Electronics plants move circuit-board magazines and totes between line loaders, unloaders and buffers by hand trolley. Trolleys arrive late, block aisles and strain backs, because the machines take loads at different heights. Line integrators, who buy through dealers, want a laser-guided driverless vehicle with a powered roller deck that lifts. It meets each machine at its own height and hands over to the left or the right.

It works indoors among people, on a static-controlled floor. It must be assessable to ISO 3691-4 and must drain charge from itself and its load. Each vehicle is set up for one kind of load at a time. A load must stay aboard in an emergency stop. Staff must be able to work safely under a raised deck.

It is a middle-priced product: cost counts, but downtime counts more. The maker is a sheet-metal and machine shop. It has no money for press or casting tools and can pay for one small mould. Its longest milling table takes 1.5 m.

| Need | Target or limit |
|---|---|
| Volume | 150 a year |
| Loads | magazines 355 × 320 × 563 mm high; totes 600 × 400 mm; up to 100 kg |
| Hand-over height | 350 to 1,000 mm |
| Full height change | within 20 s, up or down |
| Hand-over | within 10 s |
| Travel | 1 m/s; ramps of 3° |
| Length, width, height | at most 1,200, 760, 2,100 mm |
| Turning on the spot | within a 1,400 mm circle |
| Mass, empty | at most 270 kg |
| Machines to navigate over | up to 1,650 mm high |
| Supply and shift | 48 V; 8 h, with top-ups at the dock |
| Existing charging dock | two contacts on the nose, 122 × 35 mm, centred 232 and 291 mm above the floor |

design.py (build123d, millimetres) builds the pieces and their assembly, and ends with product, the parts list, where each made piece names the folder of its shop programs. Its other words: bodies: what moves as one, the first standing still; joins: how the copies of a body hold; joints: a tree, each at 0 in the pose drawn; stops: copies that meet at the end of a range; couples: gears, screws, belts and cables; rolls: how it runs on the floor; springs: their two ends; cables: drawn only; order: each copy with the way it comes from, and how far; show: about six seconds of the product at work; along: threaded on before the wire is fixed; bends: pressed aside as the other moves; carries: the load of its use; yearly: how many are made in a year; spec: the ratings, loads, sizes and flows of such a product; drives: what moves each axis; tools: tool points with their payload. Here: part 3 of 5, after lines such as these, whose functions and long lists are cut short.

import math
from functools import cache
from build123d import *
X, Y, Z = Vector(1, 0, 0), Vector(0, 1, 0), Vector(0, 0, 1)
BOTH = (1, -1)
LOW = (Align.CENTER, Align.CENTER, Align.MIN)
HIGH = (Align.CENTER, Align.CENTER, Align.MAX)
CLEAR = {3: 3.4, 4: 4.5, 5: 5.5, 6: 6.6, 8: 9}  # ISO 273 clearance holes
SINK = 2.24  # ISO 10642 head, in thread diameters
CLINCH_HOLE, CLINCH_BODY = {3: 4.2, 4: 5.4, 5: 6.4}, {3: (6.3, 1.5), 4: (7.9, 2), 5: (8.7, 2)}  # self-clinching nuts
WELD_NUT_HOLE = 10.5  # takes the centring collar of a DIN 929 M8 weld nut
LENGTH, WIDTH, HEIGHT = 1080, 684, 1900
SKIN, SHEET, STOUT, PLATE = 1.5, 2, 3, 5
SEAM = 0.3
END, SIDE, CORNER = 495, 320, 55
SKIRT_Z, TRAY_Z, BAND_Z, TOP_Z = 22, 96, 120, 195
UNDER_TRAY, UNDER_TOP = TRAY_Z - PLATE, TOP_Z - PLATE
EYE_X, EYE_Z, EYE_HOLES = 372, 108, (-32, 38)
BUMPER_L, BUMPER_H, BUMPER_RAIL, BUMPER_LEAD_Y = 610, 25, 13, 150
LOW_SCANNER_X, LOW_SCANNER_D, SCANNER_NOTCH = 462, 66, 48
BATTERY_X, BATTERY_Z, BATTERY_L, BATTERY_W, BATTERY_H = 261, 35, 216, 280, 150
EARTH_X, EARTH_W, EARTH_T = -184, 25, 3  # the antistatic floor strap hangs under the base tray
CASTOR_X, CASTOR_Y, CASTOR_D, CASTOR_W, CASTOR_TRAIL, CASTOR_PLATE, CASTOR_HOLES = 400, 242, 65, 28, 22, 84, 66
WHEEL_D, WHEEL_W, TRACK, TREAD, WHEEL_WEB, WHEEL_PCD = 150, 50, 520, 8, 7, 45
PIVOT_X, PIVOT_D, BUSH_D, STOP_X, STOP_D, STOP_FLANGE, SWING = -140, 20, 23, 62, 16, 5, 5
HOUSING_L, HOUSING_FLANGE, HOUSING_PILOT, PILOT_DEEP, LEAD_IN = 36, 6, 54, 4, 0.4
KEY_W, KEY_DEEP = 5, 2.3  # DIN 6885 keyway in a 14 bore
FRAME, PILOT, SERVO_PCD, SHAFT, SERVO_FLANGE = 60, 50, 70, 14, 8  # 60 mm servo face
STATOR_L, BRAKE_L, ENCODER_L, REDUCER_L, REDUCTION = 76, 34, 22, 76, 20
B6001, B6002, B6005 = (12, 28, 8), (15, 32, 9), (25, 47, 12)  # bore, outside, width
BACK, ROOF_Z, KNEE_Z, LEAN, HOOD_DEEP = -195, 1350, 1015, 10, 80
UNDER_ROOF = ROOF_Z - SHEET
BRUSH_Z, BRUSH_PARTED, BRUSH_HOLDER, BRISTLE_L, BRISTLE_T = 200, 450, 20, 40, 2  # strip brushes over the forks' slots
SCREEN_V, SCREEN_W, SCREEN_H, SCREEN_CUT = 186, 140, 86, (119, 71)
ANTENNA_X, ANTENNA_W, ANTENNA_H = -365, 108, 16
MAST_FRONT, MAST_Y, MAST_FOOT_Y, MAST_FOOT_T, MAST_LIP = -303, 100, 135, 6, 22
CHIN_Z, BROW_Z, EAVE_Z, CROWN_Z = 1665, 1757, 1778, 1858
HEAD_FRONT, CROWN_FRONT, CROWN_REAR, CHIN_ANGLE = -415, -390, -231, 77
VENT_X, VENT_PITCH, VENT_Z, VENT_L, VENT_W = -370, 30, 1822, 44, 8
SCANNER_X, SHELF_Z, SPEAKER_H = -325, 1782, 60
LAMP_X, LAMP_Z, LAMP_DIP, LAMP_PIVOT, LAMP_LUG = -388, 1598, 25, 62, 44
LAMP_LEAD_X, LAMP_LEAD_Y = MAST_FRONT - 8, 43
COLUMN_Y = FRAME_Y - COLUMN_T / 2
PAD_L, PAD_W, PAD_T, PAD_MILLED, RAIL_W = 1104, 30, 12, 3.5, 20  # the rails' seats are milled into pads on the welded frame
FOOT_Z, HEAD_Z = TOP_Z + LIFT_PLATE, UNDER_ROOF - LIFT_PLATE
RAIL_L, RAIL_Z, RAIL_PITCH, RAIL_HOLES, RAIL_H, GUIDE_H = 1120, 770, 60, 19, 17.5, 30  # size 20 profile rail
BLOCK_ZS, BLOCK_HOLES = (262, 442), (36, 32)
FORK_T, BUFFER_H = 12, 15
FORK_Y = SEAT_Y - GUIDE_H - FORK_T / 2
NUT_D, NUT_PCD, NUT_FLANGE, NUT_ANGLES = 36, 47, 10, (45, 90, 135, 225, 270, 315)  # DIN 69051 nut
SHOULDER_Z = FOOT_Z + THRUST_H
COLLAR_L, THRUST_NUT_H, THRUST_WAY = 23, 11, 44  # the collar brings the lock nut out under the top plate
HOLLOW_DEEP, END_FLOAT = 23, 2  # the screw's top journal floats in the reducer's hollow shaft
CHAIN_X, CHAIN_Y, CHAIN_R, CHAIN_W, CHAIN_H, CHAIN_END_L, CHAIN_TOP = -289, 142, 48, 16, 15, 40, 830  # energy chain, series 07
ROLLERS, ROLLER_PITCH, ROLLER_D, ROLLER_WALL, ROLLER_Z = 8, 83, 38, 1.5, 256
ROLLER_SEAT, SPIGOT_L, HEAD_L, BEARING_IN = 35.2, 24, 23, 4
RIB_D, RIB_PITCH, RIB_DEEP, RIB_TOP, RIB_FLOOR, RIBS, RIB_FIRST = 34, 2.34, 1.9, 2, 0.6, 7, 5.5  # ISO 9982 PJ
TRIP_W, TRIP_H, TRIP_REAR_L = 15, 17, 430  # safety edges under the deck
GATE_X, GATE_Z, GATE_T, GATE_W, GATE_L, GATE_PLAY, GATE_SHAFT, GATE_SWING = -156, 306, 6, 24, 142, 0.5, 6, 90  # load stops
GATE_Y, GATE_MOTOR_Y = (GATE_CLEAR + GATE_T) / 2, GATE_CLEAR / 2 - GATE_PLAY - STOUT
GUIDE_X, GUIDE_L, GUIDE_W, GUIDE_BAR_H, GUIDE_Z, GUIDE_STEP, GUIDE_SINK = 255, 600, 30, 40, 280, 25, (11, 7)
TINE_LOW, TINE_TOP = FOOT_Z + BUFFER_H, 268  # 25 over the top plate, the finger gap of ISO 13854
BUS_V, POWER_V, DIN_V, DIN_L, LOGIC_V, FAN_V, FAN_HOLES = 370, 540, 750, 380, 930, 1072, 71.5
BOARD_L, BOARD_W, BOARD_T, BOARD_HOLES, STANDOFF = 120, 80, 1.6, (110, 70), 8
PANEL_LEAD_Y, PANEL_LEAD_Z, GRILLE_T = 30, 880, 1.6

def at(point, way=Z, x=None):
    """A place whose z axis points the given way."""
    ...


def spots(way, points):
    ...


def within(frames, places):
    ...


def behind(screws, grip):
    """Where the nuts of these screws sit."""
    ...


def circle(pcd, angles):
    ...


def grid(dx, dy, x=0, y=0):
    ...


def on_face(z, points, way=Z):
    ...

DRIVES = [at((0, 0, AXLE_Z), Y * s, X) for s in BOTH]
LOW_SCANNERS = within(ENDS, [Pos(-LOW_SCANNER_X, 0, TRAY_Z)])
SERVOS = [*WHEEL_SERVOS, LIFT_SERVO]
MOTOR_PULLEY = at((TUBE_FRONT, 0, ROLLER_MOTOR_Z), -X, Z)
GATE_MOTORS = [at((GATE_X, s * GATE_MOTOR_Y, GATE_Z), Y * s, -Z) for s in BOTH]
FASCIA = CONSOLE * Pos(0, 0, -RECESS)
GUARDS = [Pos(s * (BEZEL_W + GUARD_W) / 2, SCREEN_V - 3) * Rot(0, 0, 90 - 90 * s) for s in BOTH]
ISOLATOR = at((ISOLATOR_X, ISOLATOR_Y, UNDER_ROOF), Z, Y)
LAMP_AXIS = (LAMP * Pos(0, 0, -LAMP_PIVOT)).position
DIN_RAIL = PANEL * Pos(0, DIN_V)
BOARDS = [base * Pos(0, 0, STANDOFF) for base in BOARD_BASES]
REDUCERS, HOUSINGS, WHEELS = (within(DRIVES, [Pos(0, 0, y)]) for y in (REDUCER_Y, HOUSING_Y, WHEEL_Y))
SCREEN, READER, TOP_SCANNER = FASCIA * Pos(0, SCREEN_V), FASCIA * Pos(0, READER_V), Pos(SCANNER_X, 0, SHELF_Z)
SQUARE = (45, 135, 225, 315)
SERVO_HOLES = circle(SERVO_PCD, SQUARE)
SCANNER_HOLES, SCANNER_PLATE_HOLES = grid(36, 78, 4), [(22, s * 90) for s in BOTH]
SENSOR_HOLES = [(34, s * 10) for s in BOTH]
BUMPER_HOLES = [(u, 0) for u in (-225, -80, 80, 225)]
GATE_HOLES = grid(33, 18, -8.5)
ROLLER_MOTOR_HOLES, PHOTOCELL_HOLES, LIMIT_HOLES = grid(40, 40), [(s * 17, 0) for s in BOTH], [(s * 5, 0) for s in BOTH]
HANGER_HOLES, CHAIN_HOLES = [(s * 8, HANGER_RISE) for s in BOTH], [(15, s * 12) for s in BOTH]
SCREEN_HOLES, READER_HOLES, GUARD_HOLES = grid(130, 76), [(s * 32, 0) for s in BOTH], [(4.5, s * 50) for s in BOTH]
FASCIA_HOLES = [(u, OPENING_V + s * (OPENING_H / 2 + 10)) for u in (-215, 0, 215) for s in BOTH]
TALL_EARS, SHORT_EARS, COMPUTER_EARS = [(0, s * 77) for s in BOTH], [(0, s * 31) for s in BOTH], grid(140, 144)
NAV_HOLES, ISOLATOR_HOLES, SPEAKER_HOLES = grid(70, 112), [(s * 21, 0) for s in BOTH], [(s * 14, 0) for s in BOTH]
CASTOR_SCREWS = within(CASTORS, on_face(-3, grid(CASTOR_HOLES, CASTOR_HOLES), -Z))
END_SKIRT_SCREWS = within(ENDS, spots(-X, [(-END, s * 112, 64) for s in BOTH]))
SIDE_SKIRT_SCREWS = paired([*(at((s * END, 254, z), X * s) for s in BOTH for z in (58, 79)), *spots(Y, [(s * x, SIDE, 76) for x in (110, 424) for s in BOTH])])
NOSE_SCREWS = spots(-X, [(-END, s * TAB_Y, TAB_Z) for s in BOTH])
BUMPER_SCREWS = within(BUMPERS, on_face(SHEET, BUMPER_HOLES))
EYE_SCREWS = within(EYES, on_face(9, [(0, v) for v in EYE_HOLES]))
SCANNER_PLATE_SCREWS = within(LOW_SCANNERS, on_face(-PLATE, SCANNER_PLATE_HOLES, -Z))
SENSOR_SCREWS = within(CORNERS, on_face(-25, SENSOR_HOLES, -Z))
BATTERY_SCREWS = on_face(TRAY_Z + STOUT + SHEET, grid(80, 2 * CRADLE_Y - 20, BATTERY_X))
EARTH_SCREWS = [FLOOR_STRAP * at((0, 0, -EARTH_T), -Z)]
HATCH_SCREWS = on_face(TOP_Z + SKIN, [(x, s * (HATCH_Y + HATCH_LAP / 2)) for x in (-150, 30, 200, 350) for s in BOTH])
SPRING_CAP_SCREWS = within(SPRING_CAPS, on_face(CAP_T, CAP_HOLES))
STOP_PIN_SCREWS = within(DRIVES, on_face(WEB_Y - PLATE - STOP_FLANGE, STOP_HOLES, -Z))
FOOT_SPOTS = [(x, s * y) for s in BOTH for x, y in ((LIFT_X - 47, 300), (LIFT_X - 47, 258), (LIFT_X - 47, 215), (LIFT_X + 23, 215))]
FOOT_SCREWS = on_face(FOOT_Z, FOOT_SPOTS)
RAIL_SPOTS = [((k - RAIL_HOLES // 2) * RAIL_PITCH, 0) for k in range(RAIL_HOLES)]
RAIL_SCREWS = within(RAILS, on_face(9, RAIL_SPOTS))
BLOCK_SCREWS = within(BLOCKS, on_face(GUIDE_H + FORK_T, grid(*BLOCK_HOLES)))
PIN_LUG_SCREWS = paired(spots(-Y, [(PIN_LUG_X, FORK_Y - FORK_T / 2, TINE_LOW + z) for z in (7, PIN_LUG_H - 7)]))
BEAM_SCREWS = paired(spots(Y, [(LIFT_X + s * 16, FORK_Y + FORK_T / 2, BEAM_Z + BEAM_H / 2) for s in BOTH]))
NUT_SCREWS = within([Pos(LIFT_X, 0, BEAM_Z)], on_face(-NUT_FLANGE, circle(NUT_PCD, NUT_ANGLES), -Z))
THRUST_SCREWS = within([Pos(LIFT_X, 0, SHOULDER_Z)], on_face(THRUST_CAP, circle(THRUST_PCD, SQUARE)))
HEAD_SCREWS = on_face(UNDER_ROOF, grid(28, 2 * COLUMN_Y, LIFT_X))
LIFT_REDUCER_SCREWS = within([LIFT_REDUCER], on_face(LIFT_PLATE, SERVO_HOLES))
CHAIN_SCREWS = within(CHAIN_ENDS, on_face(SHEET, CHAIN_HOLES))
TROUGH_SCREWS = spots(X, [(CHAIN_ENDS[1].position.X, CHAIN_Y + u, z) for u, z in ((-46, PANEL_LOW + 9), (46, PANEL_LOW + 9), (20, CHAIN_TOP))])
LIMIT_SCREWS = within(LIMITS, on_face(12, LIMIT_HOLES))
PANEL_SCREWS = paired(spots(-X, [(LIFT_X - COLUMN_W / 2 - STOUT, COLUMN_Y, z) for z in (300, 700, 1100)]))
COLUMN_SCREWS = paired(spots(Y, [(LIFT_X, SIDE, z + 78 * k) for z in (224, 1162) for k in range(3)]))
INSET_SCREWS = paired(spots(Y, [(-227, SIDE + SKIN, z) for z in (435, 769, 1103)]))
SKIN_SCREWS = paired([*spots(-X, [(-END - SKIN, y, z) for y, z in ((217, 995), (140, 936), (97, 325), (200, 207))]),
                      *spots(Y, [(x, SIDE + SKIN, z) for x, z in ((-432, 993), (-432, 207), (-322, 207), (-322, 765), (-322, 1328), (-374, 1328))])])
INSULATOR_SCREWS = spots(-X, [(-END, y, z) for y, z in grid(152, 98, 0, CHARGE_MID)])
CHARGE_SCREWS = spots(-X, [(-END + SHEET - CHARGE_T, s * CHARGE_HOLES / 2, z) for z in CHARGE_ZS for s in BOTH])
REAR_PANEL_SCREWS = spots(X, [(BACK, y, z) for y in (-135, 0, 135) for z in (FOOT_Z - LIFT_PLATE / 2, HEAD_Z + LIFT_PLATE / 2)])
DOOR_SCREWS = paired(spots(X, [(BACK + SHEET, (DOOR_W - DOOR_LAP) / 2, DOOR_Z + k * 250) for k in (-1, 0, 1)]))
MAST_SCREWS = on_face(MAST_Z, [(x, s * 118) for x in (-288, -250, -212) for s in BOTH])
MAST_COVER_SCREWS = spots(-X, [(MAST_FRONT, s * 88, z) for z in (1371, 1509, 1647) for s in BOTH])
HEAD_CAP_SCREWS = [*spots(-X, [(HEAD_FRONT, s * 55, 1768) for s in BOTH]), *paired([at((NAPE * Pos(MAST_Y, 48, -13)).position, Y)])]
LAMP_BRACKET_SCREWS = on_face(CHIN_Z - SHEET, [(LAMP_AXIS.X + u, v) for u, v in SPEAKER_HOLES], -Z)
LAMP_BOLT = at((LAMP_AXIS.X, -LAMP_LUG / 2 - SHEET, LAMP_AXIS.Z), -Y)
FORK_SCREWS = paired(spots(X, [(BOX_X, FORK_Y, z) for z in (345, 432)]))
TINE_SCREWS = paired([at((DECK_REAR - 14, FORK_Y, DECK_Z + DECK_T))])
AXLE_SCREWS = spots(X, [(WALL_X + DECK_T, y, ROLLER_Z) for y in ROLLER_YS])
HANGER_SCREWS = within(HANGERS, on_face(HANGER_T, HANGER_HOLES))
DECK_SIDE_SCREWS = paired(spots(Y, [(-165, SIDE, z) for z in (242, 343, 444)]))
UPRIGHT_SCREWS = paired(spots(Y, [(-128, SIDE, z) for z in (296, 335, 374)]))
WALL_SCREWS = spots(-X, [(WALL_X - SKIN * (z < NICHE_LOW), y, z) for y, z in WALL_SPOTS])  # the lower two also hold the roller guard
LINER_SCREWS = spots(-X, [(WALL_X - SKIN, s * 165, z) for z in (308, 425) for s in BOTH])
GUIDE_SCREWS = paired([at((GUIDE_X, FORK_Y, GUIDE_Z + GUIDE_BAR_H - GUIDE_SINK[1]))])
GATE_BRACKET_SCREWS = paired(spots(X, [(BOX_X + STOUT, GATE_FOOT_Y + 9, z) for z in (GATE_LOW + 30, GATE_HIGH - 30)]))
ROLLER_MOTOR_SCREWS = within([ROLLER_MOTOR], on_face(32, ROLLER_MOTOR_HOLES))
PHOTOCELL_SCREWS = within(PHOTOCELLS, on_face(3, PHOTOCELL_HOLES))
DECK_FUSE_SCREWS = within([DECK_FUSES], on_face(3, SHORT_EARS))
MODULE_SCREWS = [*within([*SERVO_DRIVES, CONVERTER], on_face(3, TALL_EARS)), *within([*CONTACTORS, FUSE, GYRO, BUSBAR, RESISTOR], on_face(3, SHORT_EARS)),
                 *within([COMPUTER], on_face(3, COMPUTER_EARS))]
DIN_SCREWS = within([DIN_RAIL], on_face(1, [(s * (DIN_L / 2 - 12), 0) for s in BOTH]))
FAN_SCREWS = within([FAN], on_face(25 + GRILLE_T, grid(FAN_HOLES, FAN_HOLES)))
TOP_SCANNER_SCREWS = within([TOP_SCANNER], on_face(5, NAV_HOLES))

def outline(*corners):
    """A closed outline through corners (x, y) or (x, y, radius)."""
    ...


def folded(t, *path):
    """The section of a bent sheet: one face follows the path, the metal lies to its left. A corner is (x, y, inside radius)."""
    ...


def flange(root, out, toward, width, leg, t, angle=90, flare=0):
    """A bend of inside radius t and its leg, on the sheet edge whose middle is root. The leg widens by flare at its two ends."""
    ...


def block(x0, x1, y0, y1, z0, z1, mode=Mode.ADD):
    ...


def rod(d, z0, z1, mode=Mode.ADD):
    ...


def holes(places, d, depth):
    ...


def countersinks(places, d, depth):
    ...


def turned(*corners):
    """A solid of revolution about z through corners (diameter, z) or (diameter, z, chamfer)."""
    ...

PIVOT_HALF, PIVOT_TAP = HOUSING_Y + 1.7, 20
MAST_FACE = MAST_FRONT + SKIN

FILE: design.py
def make_chin():
    a = math.radians(CHIN_ANGLE)
    rise, setback = BROW_Z - CHIN_Z, 2 * SHEET * math.tan(a / 2)
    inset = rise / math.tan(a) + setback
    front, half, floor = HEAD_FRONT + inset, MAST_Y - inset, CHIN_Z + SHEET
    leg = (rise - SHEET * math.cos(a)) / math.sin(a) - setback
    flare = leg * math.cos(a) + SHEET * math.sin(a) - SEAM
    with BuildPart() as chin:
        block(front, MAST_FACE, -half, half, CHIN_Z, floor)
        add(flange((front, 0, floor), -X, Z, 2 * half, leg, SHEET, CHIN_ANGLE, flare))
        add(flange(((front + MAST_FACE) / 2, half, floor), Y, Z, MAST_FACE - front, leg, SHEET, CHIN_ANGLE, (flare, 0)))
        add(flange(((front + MAST_FACE) / 2, -half, floor), -Y, Z, MAST_FACE - front, leg, SHEET, CHIN_ANGLE, (0, flare)))
        with BuildSketch(Plane((front - setback, 0, CHIN_Z), -Y, (-math.sin(a), 0, -math.cos(a)))):  # sound slots
            for s in BOTH:
                with Locations((s * 58, 42), (s * 27, 42)):
                    SlotOverall(46, VENT_W, rotation=90 - s * (90 - CHIN_ANGLE))
        extrude(amount=-SHEET, mode=Mode.SUBTRACT)
        holes(LAMP_BRACKET_SCREWS, CLEAR[5], 5)
        holes([Pos(LAMP_LEAD_X, LAMP_LEAD_Y, CHIN_Z)], 7, 3)  # the lamp's lead
    return chin.part


def make_lamp_bracket():
    drop, half = CHIN_Z - LAMP_AXIS.Z, LAMP_LUG / 2 + SHEET
    with BuildPart() as bracket:
        with BuildSketch(Plane.YZ):
            add(folded(SHEET, (half, -drop - 12), (half, 0, SHEET), (-half, 0, SHEET), (-half, -drop - 12)))
        extrude(amount=23, both=True)
        with BuildSketch(Plane.XZ):
            add(outline((-23, 1), (-23, -12), (-9, -drop - 10, 8), (9, -drop - 10, 8), (23, -12), (23, 1)))
        extrude(amount=half + 1, both=True, mode=Mode.INTERSECT)
        holes([at((0, 0, -drop), Y)], CLEAR[6], half + 1)
        holes(on_face(0, SPEAKER_HOLES), CLEAR[5], 3)
    return bracket.part


# ---------------------------------------------------------------- Bought: fasteners, bearings and guides

@cache
def make_screw(standard, d, length):
    key = {3: 2, 3.5: 2, 4: 2.5, 5: 3, 6: 4, 8: 5}[d]
    with BuildPart() as screw:
        tip = [(0, -length), (d, -length, min(0.12 * d, 0.6))]
        if standard == "ISO4762":
            head, top, key = {3: 5.5, 4: 7, 5: 8.5, 6: 10, 8: 13}[d], d, {3: 2.5, 4: 3, 5: 4, 6: 5, 8: 6}[d]
            add(turned(*tip, (d, 0), (head, 0), (head, top, 0.1 * d), (0, top)))
        elif standard == "ISO10642":
            top = 0
            add(turned(*tip, (d, (1 - SINK) * d / 2), (SINK * d, 0), (0, 0)))
        elif standard == "ISO4026":
            top, key = 0, d / 2
            add(turned(*tip, (d, 0), (0, 0)))
        elif standard == "TAPPING":
            top = 2.9
            add(turned((0, -length), (0.7, -length), (d, 2.8 - length), (d, 0), (6.6, 0), (6.6, 1.7), (4.5, top), (0, top)))
        else:
            head, top = {3: 5.7, 4: 7.6, 5: 9.5, 6: 10.5, 8: 14}[d], 0.55 * d
            add(turned(*tip, (d, 0), (head, 0), (head, 0.15 * top), (0.9 * head, 0.4 * top), (0.7 * head, 0.75 * top), (1.25 * key, top), (0, top)))
        with BuildSketch(Plane.XY.offset(top)):
            RegularPolygon(key / 2, 6, major_radius=False)
        extrude(amount=-0.4 * d, mode=Mode.SUBTRACT)
    return screw.part


@cache
def make_nut(d, flats, height):
    with BuildPart() as nut:
        with BuildSketch():
            RegularPolygon(flats / 2, 6, major_radius=False)
            Circle(d / 2, mode=Mode.SUBTRACT)
        extrude(amount=height)
    return nut.part


@cache
def make_ring(bore, outside, height):
    with BuildPart() as ring:
        rod(outside, 0, height)
        rod(bore, 0, height, Mode.SUBTRACT)
    return ring.part


def make_inner_ring(bore, outside, width):
    return make_ring(bore, bore + 0.32 * (outside - bore), width)


def make_outer_ring(bore, outside, width):
    return make_ring(bore + 0.32 * (outside - bore) + 0.6, outside, width)


def make_lock_nut(d, outside, nose, nose_h, height):
    """A slotted bearing nut; its nose, at z = 0, bears on the inner ring."""
    with BuildPart() as nut:
        add(turned((d, 0), (nose, 0), (nose, nose_h), (outside, nose_h), (outside, height), (d, height)))
        with PolarLocations(outside / 2, 4):
            Box(3, 4, 2 * height, mode=Mode.SUBTRACT)
    return nut.part


def make_flange_nut():
    with BuildPart() as nut:
        add(make_nut(4, 7, 4.6))
        add(make_ring(4, 10, 1))
    return nut.part


def make_nylon_nut(d, flats, height, overall):
    with BuildPart() as nut:
        add(make_nut(d, flats, height))
        add(make_ring(d, flats - 1, overall))
    return nut.part


def make_weld_nut():
    with BuildPart() as nut:
        add(make_nut(8, 14, 6.5))
        add(make_ring(8.9, WELD_NUT_HOLE - 0.1, -0.9))  # centring collar
    return nut.part


def make_clinch_nut(d):
    hole, (body, height) = CLINCH_HOLE[d], CLINCH_BODY[d]
    with BuildPart() as nut:
        add(turned((d, -0.9), (hole, -0.9), (hole, 0), (body, 0), (body, height), (d, height)))
    return nut.part


def make_grommet(hole, bore, panel):
    with BuildPart() as grommet:
        add(turned((bore, -1.5), (hole + 4, -1.5, 0.8), (hole + 4, 0), (hole, 0), (hole, panel), (hole + 2, panel), (hole, panel + 1.5), (bore, panel + 1.5)))
    return grommet.part


def make_chain_end():
    with BuildPart() as end:
        block(-CHAIN_H / 2, CHAIN_HOLES[0][0] + 6, -CHAIN_END_L / 2, CHAIN_END_L / 2, 0, SHEET)
        block(-CHAIN_H / 2, CHAIN_H / 2, -CHAIN_END_L / 2, CHAIN_END_L / 2, SHEET, SHEET + CHAIN_W)
        with Locations((0, 0, SHEET + CHAIN_W / 2)):
            Box(10, CHAIN_END_L, 10, mode=Mode.SUBTRACT)
        holes(on_face(0, CHAIN_HOLES), CLEAR[4], 3)
    return end.part


DETENT_PIN_D = 12  # pin diameter
DETENT_PIN_GRIP = 80  # grip length, shoulder to ball
DETENT_PIN_TIP = 12.5  # length past the grip
DETENT_PIN_BALL = 5  # ball diameter
DETENT_PIN_OUT = 0.9  # how far the ball stands out
DETENT_PIN_SHOULDER = 17  # shoulder diameter
DETENT_PIN_ST = 3  # shoulder thickness
DETENT_PIN_TAB = 11  # height of the flattened end above the shoulder
DETENT_PIN_TT = 6  # thickness of the flattened end
DETENT_PIN_EYE = 3.4  # hole for the ring
DETENT_PIN_WIRE = 2.3  # ring wire
DETENT_PIN_RING = 32  # ring, outer diameter


def make_detent_pin_pin():
    up, down = (Align.CENTER, Align.CENTER, Align.MIN), (Align.CENTER, Align.CENTER, Align.MAX)
    with BuildPart() as pin:
        Cylinder(DETENT_PIN_D / 2, DETENT_PIN_ST + DETENT_PIN_TAB, align=up)
        fillet(pin.edges().sort_by(Axis.Z)[-1], 0.8)
        with Locations((DETENT_PIN_TT / 2 + DETENT_PIN_D, 0, DETENT_PIN_ST), (-DETENT_PIN_TT / 2 - DETENT_PIN_D, 0, DETENT_PIN_ST)):  # flats at the end
            Box(2 * DETENT_PIN_D, 2 * DETENT_PIN_D, DETENT_PIN_TAB, align=up, mode=Mode.SUBTRACT)
        with Locations(Location((0, 0, DETENT_PIN_ST + DETENT_PIN_TAB - DETENT_PIN_EYE / 2 - 1.5), (0, 90, 0))):
            Cylinder(DETENT_PIN_EYE / 2, 2 * DETENT_PIN_D, mode=Mode.SUBTRACT)
        Cylinder(DETENT_PIN_SHOULDER / 2, DETENT_PIN_ST, align=up)
        chamfer(pin.edges().filter_by(GeomType.CIRCLE).group_by(SortBy.RADIUS)[-1], 0.3)
        Cylinder(DETENT_PIN_D / 2, DETENT_PIN_GRIP + DETENT_PIN_TIP, align=down)
        chamfer(pin.edges().sort_by(Axis.Z)[0], 0.15 * DETENT_PIN_D)
        with Locations((DETENT_PIN_D / 2 + DETENT_PIN_OUT - DETENT_PIN_BALL / 2, 0, -DETENT_PIN_GRIP - DETENT_PIN_BALL / 2)):
            Sphere(DETENT_PIN_BALL / 2)
    return pin.part


def make_detent_pin_ring():
    with BuildPart() as ring:
        middle = DETENT_PIN_ST + DETENT_PIN_TAB - DETENT_PIN_EYE / 2 - 1.5 + (DETENT_PIN_RING - DETENT_PIN_WIRE) / 2
        with Locations(Location((0, 0, middle), (90, 0, 0))):
            Torus((DETENT_PIN_RING - DETENT_PIN_WIRE) / 2, DETENT_PIN_WIRE / 2)
    return ring.part


def make_slot_brush(side):  # its bristles part round the fork and the deck's cable, and are left out there
    root = side * (FORK_Y + FORK_T / 2 - 2 - BRISTLE_L)
    with BuildPart() as brush:
        block(BACK, BACK + STOUT, root, root - side * BRUSH_HOLDER, BRUSH_Z, HEAD_Z)
        block(BACK, BACK + BRISTLE_T, root, root + side * BRISTLE_L, BRUSH_PARTED, HEAD_Z)
    return brush.part


def make_weld_stud():
    with BuildPart() as stud:
        add(turned((0, 0), (5.5, 0), (5.5, 1), (4, 1), (4, 10, 0.4), (0, 10)))
    return stud.part


def make_standoff():
    with BuildPart() as standoff:
        rod(6.5, 0, STANDOFF)
        chamfer(standoff.edges().filter_by(GeomType.CIRCLE), 0.44)
        with BuildSketch():
            RegularPolygon(5.5 / 2, 6, major_radius=False, rotation=30)
        extrude(amount=STANDOFF, mode=Mode.INTERSECT)
        rod(3, STANDOFF - 6, STANDOFF, Mode.SUBTRACT)
        add(turned((0, -6), (3, -6, 0.3), (3, -0.75), (2.35, -0.75), (2.35, 0), (0, 0)))  # stud with its undercut
    return standoff.part


def make_pivot_bush():
    with BuildPart() as bush:
        add(turned((PIVOT_D, -15), (BUSH_D, -15, 0.6), (BUSH_D, 0), (30, 0), (30, 1.5), (PIVOT_D, 1.5, 0.4)))
    return bush.part


def make_buffer():
    with BuildPart() as buffer:
        add(turned((0, -8), (6, -8, 0.5), (6, 0), (20, 0), (20, BUFFER_H, 2), (0, BUFFER_H)))
    return buffer.part


def rail_section(play):
    w, n, h = RAIL_W / 2 + play, 7.3 + play, RAIL_H
    half = [(w, -play), (w, 0.45 * h), (n, 0.58 * h), (n, 0.68 * h), (w, 0.8 * h), (w, h + play)]
    return outline(*half, *[(-u, v) for u, v in reversed(half)])


def make_lift_rail():
    with BuildPart() as rail:
        with BuildSketch(Plane.YZ):
            add(rail_section(0))
        extrude(amount=RAIL_L / 2, both=True)
        with Locations(*on_face(RAIL_H, RAIL_SPOTS)):
            CounterBoreHole(3, 4.75, 8.5)
    return rail.part


def make_rail_block():
    with BuildPart() as carriage:
        block(-25.25, 25.25, -22, 22, 4.6, GUIDE_H)
        block(-38.75, 38.75, -21.3, 21.3, 4.6, GUIDE_H - 1.3)
        with BuildSketch(Plane.YZ):
            add(rail_section(0.15))
        extrude(amount=40, both=True, mode=Mode.SUBTRACT)
        holes(on_face(GUIDE_H, grid(*BLOCK_HOLES)), 5, 7)
    return carriage.part


SCREW_L, SCREW_TOP = HEAD_Z - SHOULDER_Z - 1, UNDER_ROOF + HOLLOW_DEEP - END_FLOAT - SHOULDER_Z
JOURNAL_L = 2 * B6002[2] + COLLAR_L + THRUST_NUT_H + 2


def make_ball_screw():
    d, top = B6002[0], SHAFT - 0.02
    with BuildPart() as screw:
        add(turned((0, -JOURNAL_L), (d, -JOURNAL_L, 0.5), (d, 0), (20, 0), (20, SCREW_L), (top, SCREW_L), (top, SCREW_TOP, 0.5), (0, SCREW_TOP)))
        block(-KEY_W / 2, KEY_W / 2, 0, SHAFT / 2 + 2, SCREW_TOP - 22, SCREW_TOP - 2)  # key
    return screw.part


def make_ball_nut():
    with BuildPart() as nut:
        rod(58, -NUT_FLANGE, 0)
        Box(44, 60, 30, mode=Mode.INTERSECT)
        rod(NUT_D, 0, 41)
        rod(20.4, -NUT_FLANGE, 41, Mode.SUBTRACT)
        holes(on_face(0, circle(NUT_PCD, NUT_ANGLES)), CLEAR[6], NUT_FLANGE)
    return nut.part


def make_ribbed_belt():
    r, flank = RIB_D / 2, (RIB_TOP - RIB_FLOOR) / 2 / RIB_DEEP
    ribs = [(r + h, k * RIB_PITCH + s * (RIB_TOP / 2 + h * flank)) for k in (-1, 0, 1) for h, s in ((0, -1), (-1.6, -1), (-1.6, 1), (0, 1))]
    section = [*ribs, (r + 1.3, ribs[-1][1]), (r + 1.3, ribs[0][1])]
    with BuildPart() as belt:
        for plane in (Plane((0, 0, 0), Y, X), Plane((ROLLER_PITCH, 0, 0), -Y, -X)):
            with BuildSketch(plane):
                Polygon(*section, align=None)
            extrude(amount=ROLLER_PITCH)
            with BuildSketch(plane):
                Polygon(*section, align=None)
            revolve(axis=Axis(plane.origin, Z), revolution_arc=180)
    return belt.part


# ---------------------------------------------------------------- Bought: wheels, motors and gearing

def make_castor_plate():
    with BuildPart() as plate:
        with BuildSketch():
            RectangleRounded(CASTOR_PLATE, CASTOR_PLATE, 7)
        extrude(amount=-3)
        holes(on_face(0, grid(CASTOR_HOLES, CASTOR_HOLES)), 8.5, 4)
        add(turned((0, -3), (38, -3), (46, -7), (10, -7), (10, -14.7), (15, -14.7), (10, -17), (0, -17)))  # upper race and king pin
    return plate.part


CASTOR_AXLE = CASTOR_D / 2 - UNDER_TRAY


def make_castor_fork():
    with BuildPart() as fork:
        with BuildSketch(Plane.YZ):
            add(folded(3, (19, -75), (19, -11.5, 3), (-19, -11.5, 3), (-19, -75)))
        extrude(amount=50, both=True)
        with BuildSketch(Plane.XZ):
            add(outline((-25, -11), (-25, -22), (CASTOR_TRAIL - 4, CASTOR_AXLE - 11, 8), (CASTOR_TRAIL + 12, CASTOR_AXLE - 11, 8), (25, -11)))
        extrude(amount=20, both=True, mode=Mode.INTERSECT)
        add(turned((10.2, -7.1), (46, -7.1), (50, -11.5), (10.2, -11.5)))  # lower race
        rod(10.2, -15, -7, Mode.SUBTRACT)
        with Locations(at((CASTOR_TRAIL, 0, CASTOR_AXLE), Y)):
            Cylinder(4, 38)
            with Locations((0, 0, 21), (0, 0, -21)):
                Cylinder(6.5, 4)
    return fork.part


def make_castor_wheel():
    with BuildPart() as wheel:
        w = CASTOR_W / 2
        add(turned((8.2, -15.8), (18, -15.8), (18, -9), (44, -9), (46, -w), (CASTOR_D, -w, 3), (CASTOR_D, w, 3), (46, w), (44, 9), (18, 9), (18, 15.8), (8.2, 15.8)))
    return wheel.part


def servo_section():
    with BuildSketch() as section:
        Rectangle(FRAME, FRAME)
        Rectangle(FRAME - 1, FRAME - 1, rotation=45, mode=Mode.INTERSECT)
    return section.sketch


def make_servo_stator():
    with BuildPart() as stator:
        with BuildSketch():
            RectangleRounded(FRAME, FRAME, 5)
        extrude(amount=-SERVO_FLANGE)
        extrude(servo_section(), amount=-STATOR_L)
        rod(PILOT - 0.03, 0, 3)
        block(-FRAME / 2 - 12, -FRAME / 2, -11, 11, -STATOR_L + 6, -STATOR_L + 30)  # power plug
        rod(31, -STATOR_L, -12, Mode.SUBTRACT)
        rod(SHAFT + 0.1, -12, 3, Mode.SUBTRACT)
        holes(on_face(0, SERVO_HOLES), CLEAR[5], SERVO_FLANGE)
    return stator.part


def make_servo_rotor():
    with BuildPart() as rotor:
        rod(SHAFT, -13, 30)
        rod(30, -STATOR_L + 4, -13)
        rod(10, -STATOR_L - BRAKE_L - 10, -STATOR_L + 4)
        block(0, SHAFT / 2 + 2, -2.5, 2.5, 7, 28)  # key
    return rotor.part


def make_servo_brake():
    with BuildPart() as brake:
        extrude(servo_section(), amount=-BRAKE_L)
        rod(10.1, -BRAKE_L, 0, Mode.SUBTRACT)
    return brake.part


def make_servo_encoder():
    with BuildPart() as encoder:
        add(turned((0, -ENCODER_L), (54, -ENCODER_L, 3), (54, 0), (10.1, 0), (10.1, -11), (0, -11)))
        block(-FRAME / 2 - 8, -24, -8, 8, -18, -3)  # signal plug
    return encoder.part


def make_reducer_case(shaft=SHAFT):
    with BuildPart() as case:
        with BuildSketch(Plane.XY, Plane.XY.offset(12 - REDUCER_L)):
            RectangleRounded(FRAME, FRAME, 7)
        extrude(amount=-12)
        rod(FRAME - 1, -REDUCER_L, 0)
        rod(PILOT - 0.03, 0, 3)
        rod(PILOT, -REDUCER_L, 3.2 - REDUCER_L, Mode.SUBTRACT)
        rod(20, -REDUCER_L, -70, Mode.SUBTRACT)
        rod(PILOT, -70.2, -43.8, Mode.SUBTRACT)
        rod(PILOT, -42.2, -10, Mode.SUBTRACT)
        rod(10.2, -44, -42, Mode.SUBTRACT)
        rod(shaft + 0.1, -10, 3, Mode.SUBTRACT)
        holes(on_face(0, SERVO_HOLES) + on_face(-REDUCER_L, SERVO_HOLES), 5, 10)
    return case.part


def make_reducer_input():
    with BuildPart() as sun:
        add(turned((SHAFT, 6), (30, 6), (30, 32), (10, 32), (10, 50), (0, 50), (0, 31), (SHAFT, 31)))
        block(0, SHAFT / 2 + KEY_DEEP, -KEY_W / 2, KEY_W / 2, 4, 31, Mode.SUBTRACT)
    return sun.part


def make_reducer_output():
    with BuildPart() as carrier:
        add(turned((0, 33), (SHAFT, 33, 0.5), (SHAFT, -10.2), (PILOT - 0.2, -10.2), (PILOT - 0.2, -42), (10.2, -42), (10.2, -25), (0, -25)))
        block(0, SHAFT / 2 + 2, -2.5, 2.5, 8, 30)  # key
    return carrier.part


HOLLOW_D = 25


def make_hollow_output():
    with BuildPart() as carrier:
        add(turned((0, -HOLLOW_DEEP), (SHAFT, -HOLLOW_DEEP), (SHAFT, 3, 0.5), (HOLLOW_D, 3), (HOLLOW_D, -10.2), (PILOT - 0.2, -10.2), (PILOT - 0.2, -42), (10.2, -42), (10.2, -25), (0, -25)))
        block(0, SHAFT / 2 + KEY_DEEP, -KEY_W / 2, KEY_W / 2, -HOLLOW_DEEP, 3, Mode.SUBTRACT)
    return carrier.part


def make_roller_motor():
    with BuildPart() as motor:
        with BuildSketch():
            RectangleRounded(50, 50, 5)
        extrude(amount=32)
        with Locations(at((25, 0, 19), X)):
            Cylinder(18, 100, align=LOW)
        rod(10.1, 4, 32, Mode.SUBTRACT)
        holes(on_face(0, ROLLER_MOTOR_HOLES), CLEAR[4], 33)
    return motor.part


def make_roller_motor_shaft():
    with BuildPart() as shaft:
        add(turned((0, 4.1), (10, 4.1), (10, 60, 0.5), (0, 60)))
        block(-5, 5, 4.5, 6, 33, 60, Mode.SUBTRACT)
    return shaft.part


def make_stop_motor():
    with BuildPart() as motor:
        with BuildSketch():
            with Locations((-8.5, 0)):
                RectangleRounded(46, 32, 3)
        extrude(amount=-25)
        rod(10, 0, 0.8)
        with Locations(at((-31.5, 0, -12.5), -X)):
            Cylinder(12.2, 31, align=LOW)
        rod(6.1, -25, 1, Mode.SUBTRACT)
        holes(on_face(0, GATE_HOLES), 3, 5)
    return motor.part


def make_stop_motor_shaft():
    with BuildPart() as shaft:
        add(turned((0, -25), (GATE_SHAFT, -25), (GATE_SHAFT, 12, 0.4), (0, 12)))
        block(2.5, 4, -3, 3, 2, 12, Mode.SUBTRACT)
    return shaft.part


# ---------------------------------------------------------------- Bought: fittings, sensors and switches

EYE_T, EYE_BAR = WIDTH / 2 - SIDE, 13


def make_eye_saddle():
    with BuildPart() as saddle:
        with BuildSketch():
            with Locations((0, sum(EYE_HOLES) / 2)):
                SlotOverall(108, 42, rotation=90)
        extrude(amount=9)
        with BuildSketch(Plane.YZ):
            add(outline((-21, 0), (21, 0), (21, 9), (11, EYE_T, 9), (-11, EYE_T, 9), (-21, 9)))
        extrude(amount=21, both=True)
        holes([at((0, 0, 10), X)], EYE_BAR + 1.3, 22)
        countersinks(on_face(9, [(0, v) for v in EYE_HOLES]), 8, 10)
    return saddle.part


def make_eye_ring():
    r, straight = 28.5, 60
    with BuildPart() as ring:
        with BuildLine() as bow:
            Line((r, 0), (r, straight))
            ThreePointArc((r, straight), (0, straight + r), (-r, straight))
            Line((-r, straight), (-r, 0))
        with BuildSketch(Plane.XZ):
            with Locations((r, 0)):
                Circle(EYE_BAR / 2)
        sweep(path=bow.wire())
        add(at((0, 0, 0), X) * turned((0, -36), (EYE_BAR + 1, -36, 1), (EYE_BAR + 1, 36, 1), (0, 36)))
    return ring.part

def make_bumper_rail():
    with BuildPart() as rail:
        with BuildSketch(Plane.YZ):
            Rectangle(BUMPER_H, BUMPER_RAIL, align=(Align.CENTER, Align.MIN))
            add(outline((-11, 2), (11, 2), (11, 11), (6, 11), (6, 14), (-6, 14), (-6, 11), (-11, 11)), mode=Mode.SUBTRACT)
        extrude(amount=BUMPER_L / 2, both=True)
        holes(on_face(0, BUMPER_HOLES), CLEAR[5], 3)
        holes([Pos(-BUMPER_LEAD_Y, 0)], 9, 3)
    return rail.part


def make_safety_edge():
    h, tip = BUMPER_H / 2, LENGTH / 2 - END
    with BuildPart() as edge:
        with BuildSketch(Plane.YZ):
            half = [(10.8, 7), (10.8, 11), (6, 11), (6, BUMPER_RAIL), (h, BUMPER_RAIL), (h - 2, tip, 10)]
            add(outline(*half, *[(-c[0], *c[1:]) for c in reversed(half)]))
        extrude(amount=BUMPER_L / 2, both=True)
    return edge.part


def make_deck_edge(length):
    with BuildPart() as edge:
        with BuildSketch(Plane.YZ):
            add(outline((-TRIP_W / 2, 0), (TRIP_W / 2, 0), (TRIP_W / 2, TRIP_H, 6), (-TRIP_W / 2, TRIP_H, 6)))
        extrude(amount=length / 2, both=True)
    return edge.part


def make_low_scanner():
    with BuildPart() as scanner:
        with BuildSketch():
            with Locations((4, 0)):
                RectangleRounded(66, 2 * SCANNER_NOTCH - 4, 6)
        extrude(amount=-56)
        rod(LOW_SCANNER_D - 2, 0, 4)
        holes(on_face(0, SCANNER_HOLES), 4, 9)
    return scanner.part


def make_low_scanner_window():
    with BuildPart() as window:
        add(turned((0, 4), (LOW_SCANNER_D - 2, 4), (LOW_SCANNER_D - 1, BAND_Z - TRAY_Z - 1, 1), (0, BAND_Z - TRAY_Z - 1)))
    return window.part


def make_corner_sensor():
    with BuildPart() as sensor:
        block(27, 50, -15, 15, -25, 0)
        holes(on_face(0, SENSOR_HOLES), CLEAR[3], 26)
        holes(spots(X, [(50, s * 6, -14) for s in BOTH]), 9, 1)
    return sensor.part


SCANNER_BODY = CROWN_Z - SHELF_Z


def make_top_scanner():
    with BuildPart() as scanner:
        with BuildSketch():
            RectangleRounded(95, 126, 6)
        extrude(amount=5)
        with BuildSketch():
            RectangleRounded(95, 97, 12)
        extrude(amount=SCANNER_BODY - 5)
        rod(84, 0, SCANNER_BODY)
        holes(on_face(0, NAV_HOLES), CLEAR[5], 6)
    return scanner.part


def make_top_scanner_window():
    with BuildPart() as window:
        rod(66, SCANNER_BODY, HEIGHT - SHELF_Z - 13)
    return window.part


def make_top_scanner_cap():
    with BuildPart() as cap:
        with BuildSketch(Plane.XZ):
            with BuildLine():
                Polyline((0, 0), (0, -13), (41, -13), (43, -11), (43, -8))
                SagittaArc((43, -8), (0, 0), -2)
            make_face()
        revolve(axis=Axis.Z)
    return cap.part


LENS_SPOTS = [(s * 16, 0) for s in BOTH]


def make_spot_lamp():
    with BuildPart() as lamp:
        for z, a, b in ((-10, 46, 30), (-30, 40, 26), (-50, 25, 17)):
            with BuildSketch(Plane.XY.offset(z)):
                Ellipse(a, b)
        loft(ruled=True)
        with BuildSketch():
            Ellipse(48, 32)
        extrude(amount=-10)
        with BuildSketch(Plane.YZ):
            with Locations((0, 8 - LAMP_PIVOT)):
                SlotCenterToCenter(16, 20, rotation=90)
        extrude(amount=LAMP_LUG / 2, both=True)
        holes(on_face(0, LENS_SPOTS), 28, 2)
        holes([at((0, 0, -LAMP_PIVOT), X)], CLEAR[6], LAMP_LUG)
    return lamp.part


def make_lamp_lens():
    with BuildPart() as lens:
        rod(28, -2, 2)
        fillet(lens.edges().sort_by(Axis.Z)[-1], 1.8)
    return lens.part


def make_stop_button():
    with BuildPart() as body:
        add(turned((0, -44), (20, -44), (20, -13), (22, -13), (22, 0), (30, 0), (30, 3), (18, 3), (18, -6), (0, -6)))
    return body.part


def make_stop_button_head():
    with BuildPart() as head:
        add(turned((0, -1), (17.8, -1), (17.8, 7), (35, 7, 1), (36, 19), (40, 20), (40, 28, 2.5), (0, 28)))
    return head.part


def make_panel_button():
    with BuildPart() as body:
        add(turned((0, -32), (20, -32), (20, -16), (22, -16), (22, 0), (32, 0), (31, 7, 1.2), (21.2, 7), (21.2, 1), (0, 1)))
    return body.part


def make_panel_button_cap():
    with BuildPart() as cap:
        add(turned((0, 1), (10, 1), (10, 4), (21, 4), (21, 7.5, 0.5), (0, 7.5)))
    return cap.part


DISPLAY = (99, 55)


def make_touch_screen():
    with BuildPart() as screen:
        with BuildSketch():
            RectangleRounded(SCREEN_W, SCREEN_H, 3)
        extrude(amount=5)
        with BuildSketch(Plane.XY.offset(5)):
            Rectangle(SCREEN_W - 12, SCREEN_H - 12)
        extrude(amount=-0.8, mode=Mode.SUBTRACT)
        with BuildSketch():
            RectangleRounded(SCREEN_CUT[0] - 1, SCREEN_CUT[1] - 1, 2)
        extrude(amount=-32)
        holes(on_face(0, SCREEN_HOLES), 3, 3.8)
    return screen.part


def make_screen_glass():
    with BuildPart() as glass:
        Box(*DISPLAY, 0.8, align=LOW)
    return glass.part


def make_card_reader():
    with BuildPart() as reader:
        with BuildSketch():
            RectangleRounded(92, 31, 12)
        extrude(amount=8)
        fillet(reader.edges().group_by(Axis.Z)[-1], 2)
        rod(12, -10, 0)
        holes(on_face(0, READER_HOLES), 3, 5.5)
    return reader.part


def make_antenna():
    with BuildPart() as antenna:
        with BuildSketch():
            RectangleRounded(ANTENNA_W, ANTENNA_W, 5)
        extrude(amount=ANTENNA_H)
        fillet(antenna.edges().group_by(Axis.Z)[-1], 2)
        rod(16, -14, 0)
    return antenna.part


def make_box(length, width, height, screw_holes=(), d=0, depth=0):
    """A plain cased unit that stands on z = 0."""
    with BuildPart() as unit:
        Box(length, width, height, align=LOW)
        chamfer(unit.edges().filter_by(Axis.Z), min(length, width) / 16)
        if screw_holes:
            holes(on_face(0, screw_holes), d, depth)
    return unit.part


def make_limit_switch():
    with BuildPart() as switch:
        block(-10, COLUMN_Y - FORK_Y + 4, -9, 9, 2, 12)
        block(-10, 10, -9, 9, 0, 2)
        holes(on_face(0, LIMIT_HOLES), CLEAR[3], 13)
    return switch.part


def make_end_switch():
    with BuildPart() as switch:
        add(turned((0, -2.5), (8, -2.5, 0.4), (8, 27.5, 0.4), (0, 27.5)))
    return switch.part


def make_photocell():
    with BuildPart() as photocell:
        Box(44, 20, 3, align=LOW)
        Box(24, 20, 56, align=LOW)
        holes(on_face(0, PHOTOCELL_HOLES), CLEAR[3], 4)
    return photocell.part


def make_service_socket():
    with BuildPart() as socket:
        add(turned((0, -30), (20, -30), (20, -14), (22, -14), (22, 0), (30, 0), (30, 3), (27, 3), (27, 16, 1.5), (0, 16)))
    return socket.part


def make_release_switch():
    with BuildPart() as switch:
        add(turned((0, -45), (20, -45), (20, -16), (22, -16), (22, 0), (30, 0), (30, 9, 1), (19, 9), (19, 11, 0.5), (0, 11)))
        block(-0.9, 0.9, -4, 4, 0, 11, Mode.SUBTRACT)
    return switch.part


def make_isolator():
    with BuildPart() as isolator:
        Box(52, 48, 50, align=HIGH)
        rod(8.1, -12, 0, Mode.SUBTRACT)
        rod(12.2, -12.1, -8.9, Mode.SUBTRACT)
        holes(on_face(0, ISOLATOR_HOLES), 4, 8)
    return isolator.part


def make_isolator_knob():
    with BuildPart() as knob:
        rod(28, 0, 5)
        rod(8, -12, 0)
        rod(12, -12, -9)
        block(-4, 4, -12, 12, 5, 20)
        holes([at((0, 0, 13), X)], 7, 5)  # for a padlock
    return knob.part


# ---------------------------------------------------------------- Bought: supply and control

def make_battery():
    with BuildPart() as battery:
        Box(BATTERY_L, BATTERY_W, BATTERY_H, align=LOW)
        fillet(battery.edges().filter_by(Axis.X) + battery.edges().filter_by(Axis.Y).group_by(Axis.Z)[0], 4)
        block(-BATTERY_L / 2 - 6, -BATTERY_L / 2, -30, 30, BATTERY_H - 32, BATTERY_H - 8)  # keyed 120 A plug with data pins
        for s in BOTH:  # a recessed handle at each end
            x = s * (BATTERY_L / 2 - 28)
            block(x - 23, x + 23, -55, 55, BATTERY_H - 32, BATTERY_H, Mode.SUBTRACT)
            block(x + s * 11, x + s * 23, -55, 55, BATTERY_H - 10, BATTERY_H)
    return battery.part


def make_floor_strap():  # it trails on the floor and drains the vehicle's static charge
    with BuildPart() as strap:
        with BuildSketch(Plane.XZ):
            add(folded(EARTH_T, (-12, -EARTH_T), (16, -EARTH_T, 6), (30, -UNDER_TRAY, 30), (75, -UNDER_TRAY)))
        extrude(amount=EARTH_W / 2, both=True)
        holes([Pos(0, 0)], CLEAR[5], EARTH_T + 1)
    return strap.part


def make_module(width, tall, deep, ears, fins=0):
    """A cased module on a 3 mm base with screw ears, and a row of plugs on its face."""
    with BuildPart() as module:
        Box(width, 2 * ears[0][1] + 12, 3, align=LOW)
        Box(width, tall, deep, align=LOW)
        for k in range(fins):
            u = (k + 0.5) * width / fins - width / 2
            block(u - 1.5, u + 1.5, -tall / 2, tall / 2 - 34, deep - 8, deep, Mode.SUBTRACT)
        block(-0.4 * width, 0.4 * width, tall / 2 - 24, tall / 2 - 8, deep, deep + 8)
        holes(on_face(0, ears), CLEAR[4], 4)
    return module.part


def make_contactor():
    with BuildPart() as contactor:
        with BuildSketch():
            SlotOverall(78, 30, rotation=90)
        extrude(amount=3)
        rod(46, 0, 54)
        with Locations(*[(s * 11, 0, 54) for s in BOTH]):
            Cylinder(5, 8, align=LOW)
        holes(on_face(0, SHORT_EARS), CLEAR[4], 4)
    return contactor.part


def make_din_rail():  # IEC 60715, 35 x 7.5
    with BuildPart() as rail:
        with BuildSketch(Plane.YZ):
            add(folded(1, (-17.5, 6.5), (-13.5, 6.5), (-13.5, 0), (13.5, 0), (13.5, 6.5), (17.5, 6.5)))
        extrude(amount=DIN_L / 2, both=True)
        holes([DIN_RAIL.inverse() * p for p in DIN_SCREWS], CLEAR[4], 2)
    return rail.part


def make_rail_module(width, tall, deep, slices):
    with BuildPart() as module:
        block(-width / 2, width / 2, -tall / 2, tall / 2, 4.5, deep)
        block(-width / 2, width / 2, -17.5, 17.5, 6.5, 7.5, Mode.SUBTRACT)
        block(-width / 2, width / 2, -16, 16, 0, 7.5, Mode.SUBTRACT)
        for s in BOTH:  # steps for the terminals
            block(-width / 2, width / 2, s * tall / 2, s * (tall / 2 - 12), deep - 15, deep, Mode.SUBTRACT)
        for k in range(1, slices):
            u = k * width / slices - width / 2
            block(u - 0.3, u + 0.3, -tall / 2, tall / 2, deep - 2, deep, Mode.SUBTRACT)
    return module.part


def make_fan_frame():
    with BuildPart() as frame:
        with BuildSketch():
            RectangleRounded(80, 80, 4)
            Circle(38.2, mode=Mode.SUBTRACT)
        extrude(amount=25)
        rod(35, 0, 3)
        with PolarLocations(28, 4):
            Box(24, 4, 3, align=LOW)
        holes(on_face(0, grid(FAN_HOLES, FAN_HOLES)), 4.3, 26)
    return frame.part


def make_fan_guard():
    with BuildPart() as guard:
        with BuildSketch():
            for r in range(38, 5, -8):
                Circle(r + GRILLE_T / 2)
                Circle(r - GRILLE_T / 2, mode=Mode.SUBTRACT)
            for angle in SQUARE[:2]:
                Rectangle(FAN_HOLES * math.sqrt(2), GRILLE_T, rotation=angle)
            with Locations(*grid(FAN_HOLES, FAN_HOLES)):
                Circle(4)
                Circle(CLEAR[4] / 2, mode=Mode.SUBTRACT)
        extrude(amount=GRILLE_T)
    return guard.part


def make_fan_rotor():
    with BuildPart() as rotor:
        rod(35, 3.1, 24)
        with PolarLocations(26, 7):
            with Locations((0, 0, 14)):
                Box(20, 20, 1.2, rotation=(50, 0, 0))
    return rotor.part


# ---------------------------------------------------------------- Assembly

BUTTON_HEAD, CAP_HEAD, SUNK_HEAD, SET_SCREW = "ISO7380", "ISO4762", "ISO10642", "ISO4026"
WASHER_T, GUIDE_SPACER, CHARGE_WASHER, SPRING_WASHER = 2, GUIDE_Z - TINE_TOP, 1, 1.2

# Every screw and plain nut of the chassis, drive units, lift and deck is set with medium-strength threadlocker.
SCREWS = {  # standard, thread, length, places
    "Castor screw": (BUTTON_HEAD, 8, 16, CASTOR_SCREWS),
    "Skirt screw": (BUTTON_HEAD, 5, 8, END_SKIRT_SCREWS + SIDE_SKIRT_SCREWS),
    "Nose screw": (BUTTON_HEAD, 5, 8, NOSE_SCREWS),
    "Bumper screw": (BUTTON_HEAD, 5, 8, BUMPER_SCREWS),
    "Eye screw": (SUNK_HEAD, 8, 25, EYE_SCREWS),
    "Scanner plate screw": (BUTTON_HEAD, 5, 10, SCANNER_PLATE_SCREWS),
    "Low scanner screw": (BUTTON_HEAD, 4, 10, within(LOW_SCANNERS, on_face(STOUT, SCANNER_HOLES))),
    "Sensor screw": (CAP_HEAD, 3, 30, SENSOR_SCREWS),
    "Battery screw": (BUTTON_HEAD, 5, 10, BATTERY_SCREWS),
    "Earth screw": (BUTTON_HEAD, 5, 8, EARTH_SCREWS),
    "Hatch screw": (BUTTON_HEAD, 5, 8, HATCH_SCREWS),
    "Spring cap screw": (SUNK_HEAD, 5, 10, SPRING_CAP_SCREWS),
    "Stop pin screw": (CAP_HEAD, 5, 10, STOP_PIN_SCREWS),
    "Pivot screw": (BUTTON_HEAD, 8, 16, within(DRIVES, [Pos(PIVOT_X, 0, PIVOT_HALF + WASHER_T)])),
    "Reducer screw": (CAP_HEAD, 5, 30, within(HOUSINGS, on_face(HOUSING_FLANGE, SERVO_HOLES))),
    "Servo screw": (CAP_HEAD, 5, 16, within(SERVOS, on_face(-SERVO_FLANGE, SERVO_HOLES, -Z))),
    "Wheel screw": (BUTTON_HEAD, 6, 16, within(WHEELS, on_face(WHEEL_W, circle(WHEEL_PCD, SQUARE)))),
    "Foot screw": (CAP_HEAD, 8, 25, FOOT_SCREWS),
    "Rail screw": (CAP_HEAD, 5, 16, RAIL_SCREWS),
    "Block screw": (CAP_HEAD, 5, 18, BLOCK_SCREWS),
    "Beam screw": (CAP_HEAD, 8, 30, BEAM_SCREWS),
    "Pin lug screw": (CAP_HEAD, 6, 25, PIN_LUG_SCREWS),
    "Ball nut screw": (CAP_HEAD, 6, 25, NUT_SCREWS),
    "Thrust screw": (CAP_HEAD, 6, 35, THRUST_SCREWS),
    "Lift reducer screw": (CAP_HEAD, 5, 18, LIFT_REDUCER_SCREWS),
    "Pulley set screw": (SET_SCREW, 4, 6, [MOTOR_PULLEY * at((10.5, 0, HEAD_L + 4), X)]),
    "Head plate screw": (SUNK_HEAD, 8, 20, HEAD_SCREWS),
    "Chain screw": (BUTTON_HEAD, 4, 16, CHAIN_SCREWS),
    "Trough screw": (BUTTON_HEAD, 4, 12, TROUGH_SCREWS),
    "Limit switch screw": (CAP_HEAD, 3, 16, LIMIT_SCREWS),
    "Electrical plate screw": (BUTTON_HEAD, 5, 8, PANEL_SCREWS),
    "Module screw": (BUTTON_HEAD, 4, 8, MODULE_SCREWS),
    "Deck fuse screw": (BUTTON_HEAD, 4, 8, DECK_FUSE_SCREWS),
    "DIN rail screw": (BUTTON_HEAD, 4, 6, DIN_SCREWS),
    "Fan screw": (CAP_HEAD, 4, 35, FAN_SCREWS),
    "Board screw": (BUTTON_HEAD, 3, 6, within(BOARDS, on_face(BOARD_T, grid(*BOARD_HOLES)))),
    "Rear panel screw": (BUTTON_HEAD, 5, 12, REAR_PANEL_SCREWS),
    "Door screw": (BUTTON_HEAD, 4, 8, DOOR_SCREWS),
    "Isolator screw": (BUTTON_HEAD, 4, 8, within([ISOLATOR], on_face(SHEET, ISOLATOR_HOLES))),
    "Fork screw": (CAP_HEAD, 6, 12, FORK_SCREWS),
    "Tine screw": (BUTTON_HEAD, 6, 12, TINE_SCREWS),
    "Axle screw": (BUTTON_HEAD, 8, 16, AXLE_SCREWS),
    "Hanger screw": (BUTTON_HEAD, 5, 12, HANGER_SCREWS),
    "Deck side screw": (BUTTON_HEAD, 4, 8, DECK_SIDE_SCREWS),
    "Upright screw": (BUTTON_HEAD, 4, 8, UPRIGHT_SCREWS),
    "Wall screw": (BUTTON_HEAD, 6, 12, WALL_SCREWS),
    "Liner screw": (BUTTON_HEAD, 4, 6, LINER_SCREWS),
    "Guide screw": (CAP_HEAD, 6, 55, GUIDE_SCREWS),
    "Stop bracket screw": (BUTTON_HEAD, 5, 8, GATE_BRACKET_SCREWS),
    "Stop motor screw": (SUNK_HEAD, 3, 6, within(GATE_MOTORS, on_face(STOUT, GATE_HOLES))),
    "Stop arm set screw": (SET_SCREW, 3, 8, spots(-Z, [(GATE_X, s * GATE_Y, GATE_Z - 10.5) for s in BOTH])),
    "Roller motor screw": (CAP_HEAD, 4, 40, ROLLER_MOTOR_SCREWS),
    "Photocell screw": (BUTTON_HEAD, 3, 8, PHOTOCELL_SCREWS),
    "Column screw": (BUTTON_HEAD, 5, 10, COLUMN_SCREWS),
    "Inset screw": (BUTTON_HEAD, 4, 10, INSET_SCREWS),
    "Skin screw": (BUTTON_HEAD, 4, 6, SKIN_SCREWS),
    "Insulator screw": (BUTTON_HEAD, 4, 10, INSULATOR_SCREWS),
    "Charging screw": (SUNK_HEAD, 5, 25, CHARGE_SCREWS),
    "Console screw": (BUTTON_HEAD, 4, 8, within([FASCIA], on_face(-SHEET, FASCIA_HOLES, -Z))),
    "Screen screw": (BUTTON_HEAD, 3, 8, within([SCREEN], on_face(-SHEET, SCREEN_HOLES, -Z))),
    "Reader screw": (BUTTON_HEAD, 3, 6, within([READER], on_face(-SHEET, READER_HOLES, -Z))),
    "Screen rail screw": ("TAPPING", 3.5, 13, within(within([FASCIA], GUARDS), on_face(-SHEET, GUARD_HOLES, -Z))),
    "Mast screw": (BUTTON_HEAD, 8, 20, MAST_SCREWS),
    "Mast cover screw": (BUTTON_HEAD, 4, 6, MAST_COVER_SCREWS),
    "Head cap screw": (BUTTON_HEAD, 4, 8, HEAD_CAP_SCREWS),
    "Top scanner screw": (CAP_HEAD, 5, 10, TOP_SCANNER_SCREWS),
    "Lamp bracket screw": (BUTTON_HEAD, 5, 10, LAMP_BRACKET_SCREWS),
    "Lamp screw": (CAP_HEAD, 6, 55, [LAMP_BOLT]),
}
WELD_NUTS = [*on_face(UNDER_TOP, FOOT_SPOTS, -Z), *behind(CASTOR_SCREWS, 3 + PLATE), *behind(EYE_SCREWS[::2], 9 + SHEET + PLATE)]
HOOD_SCREWS = SKIN_SCREWS[9::10]
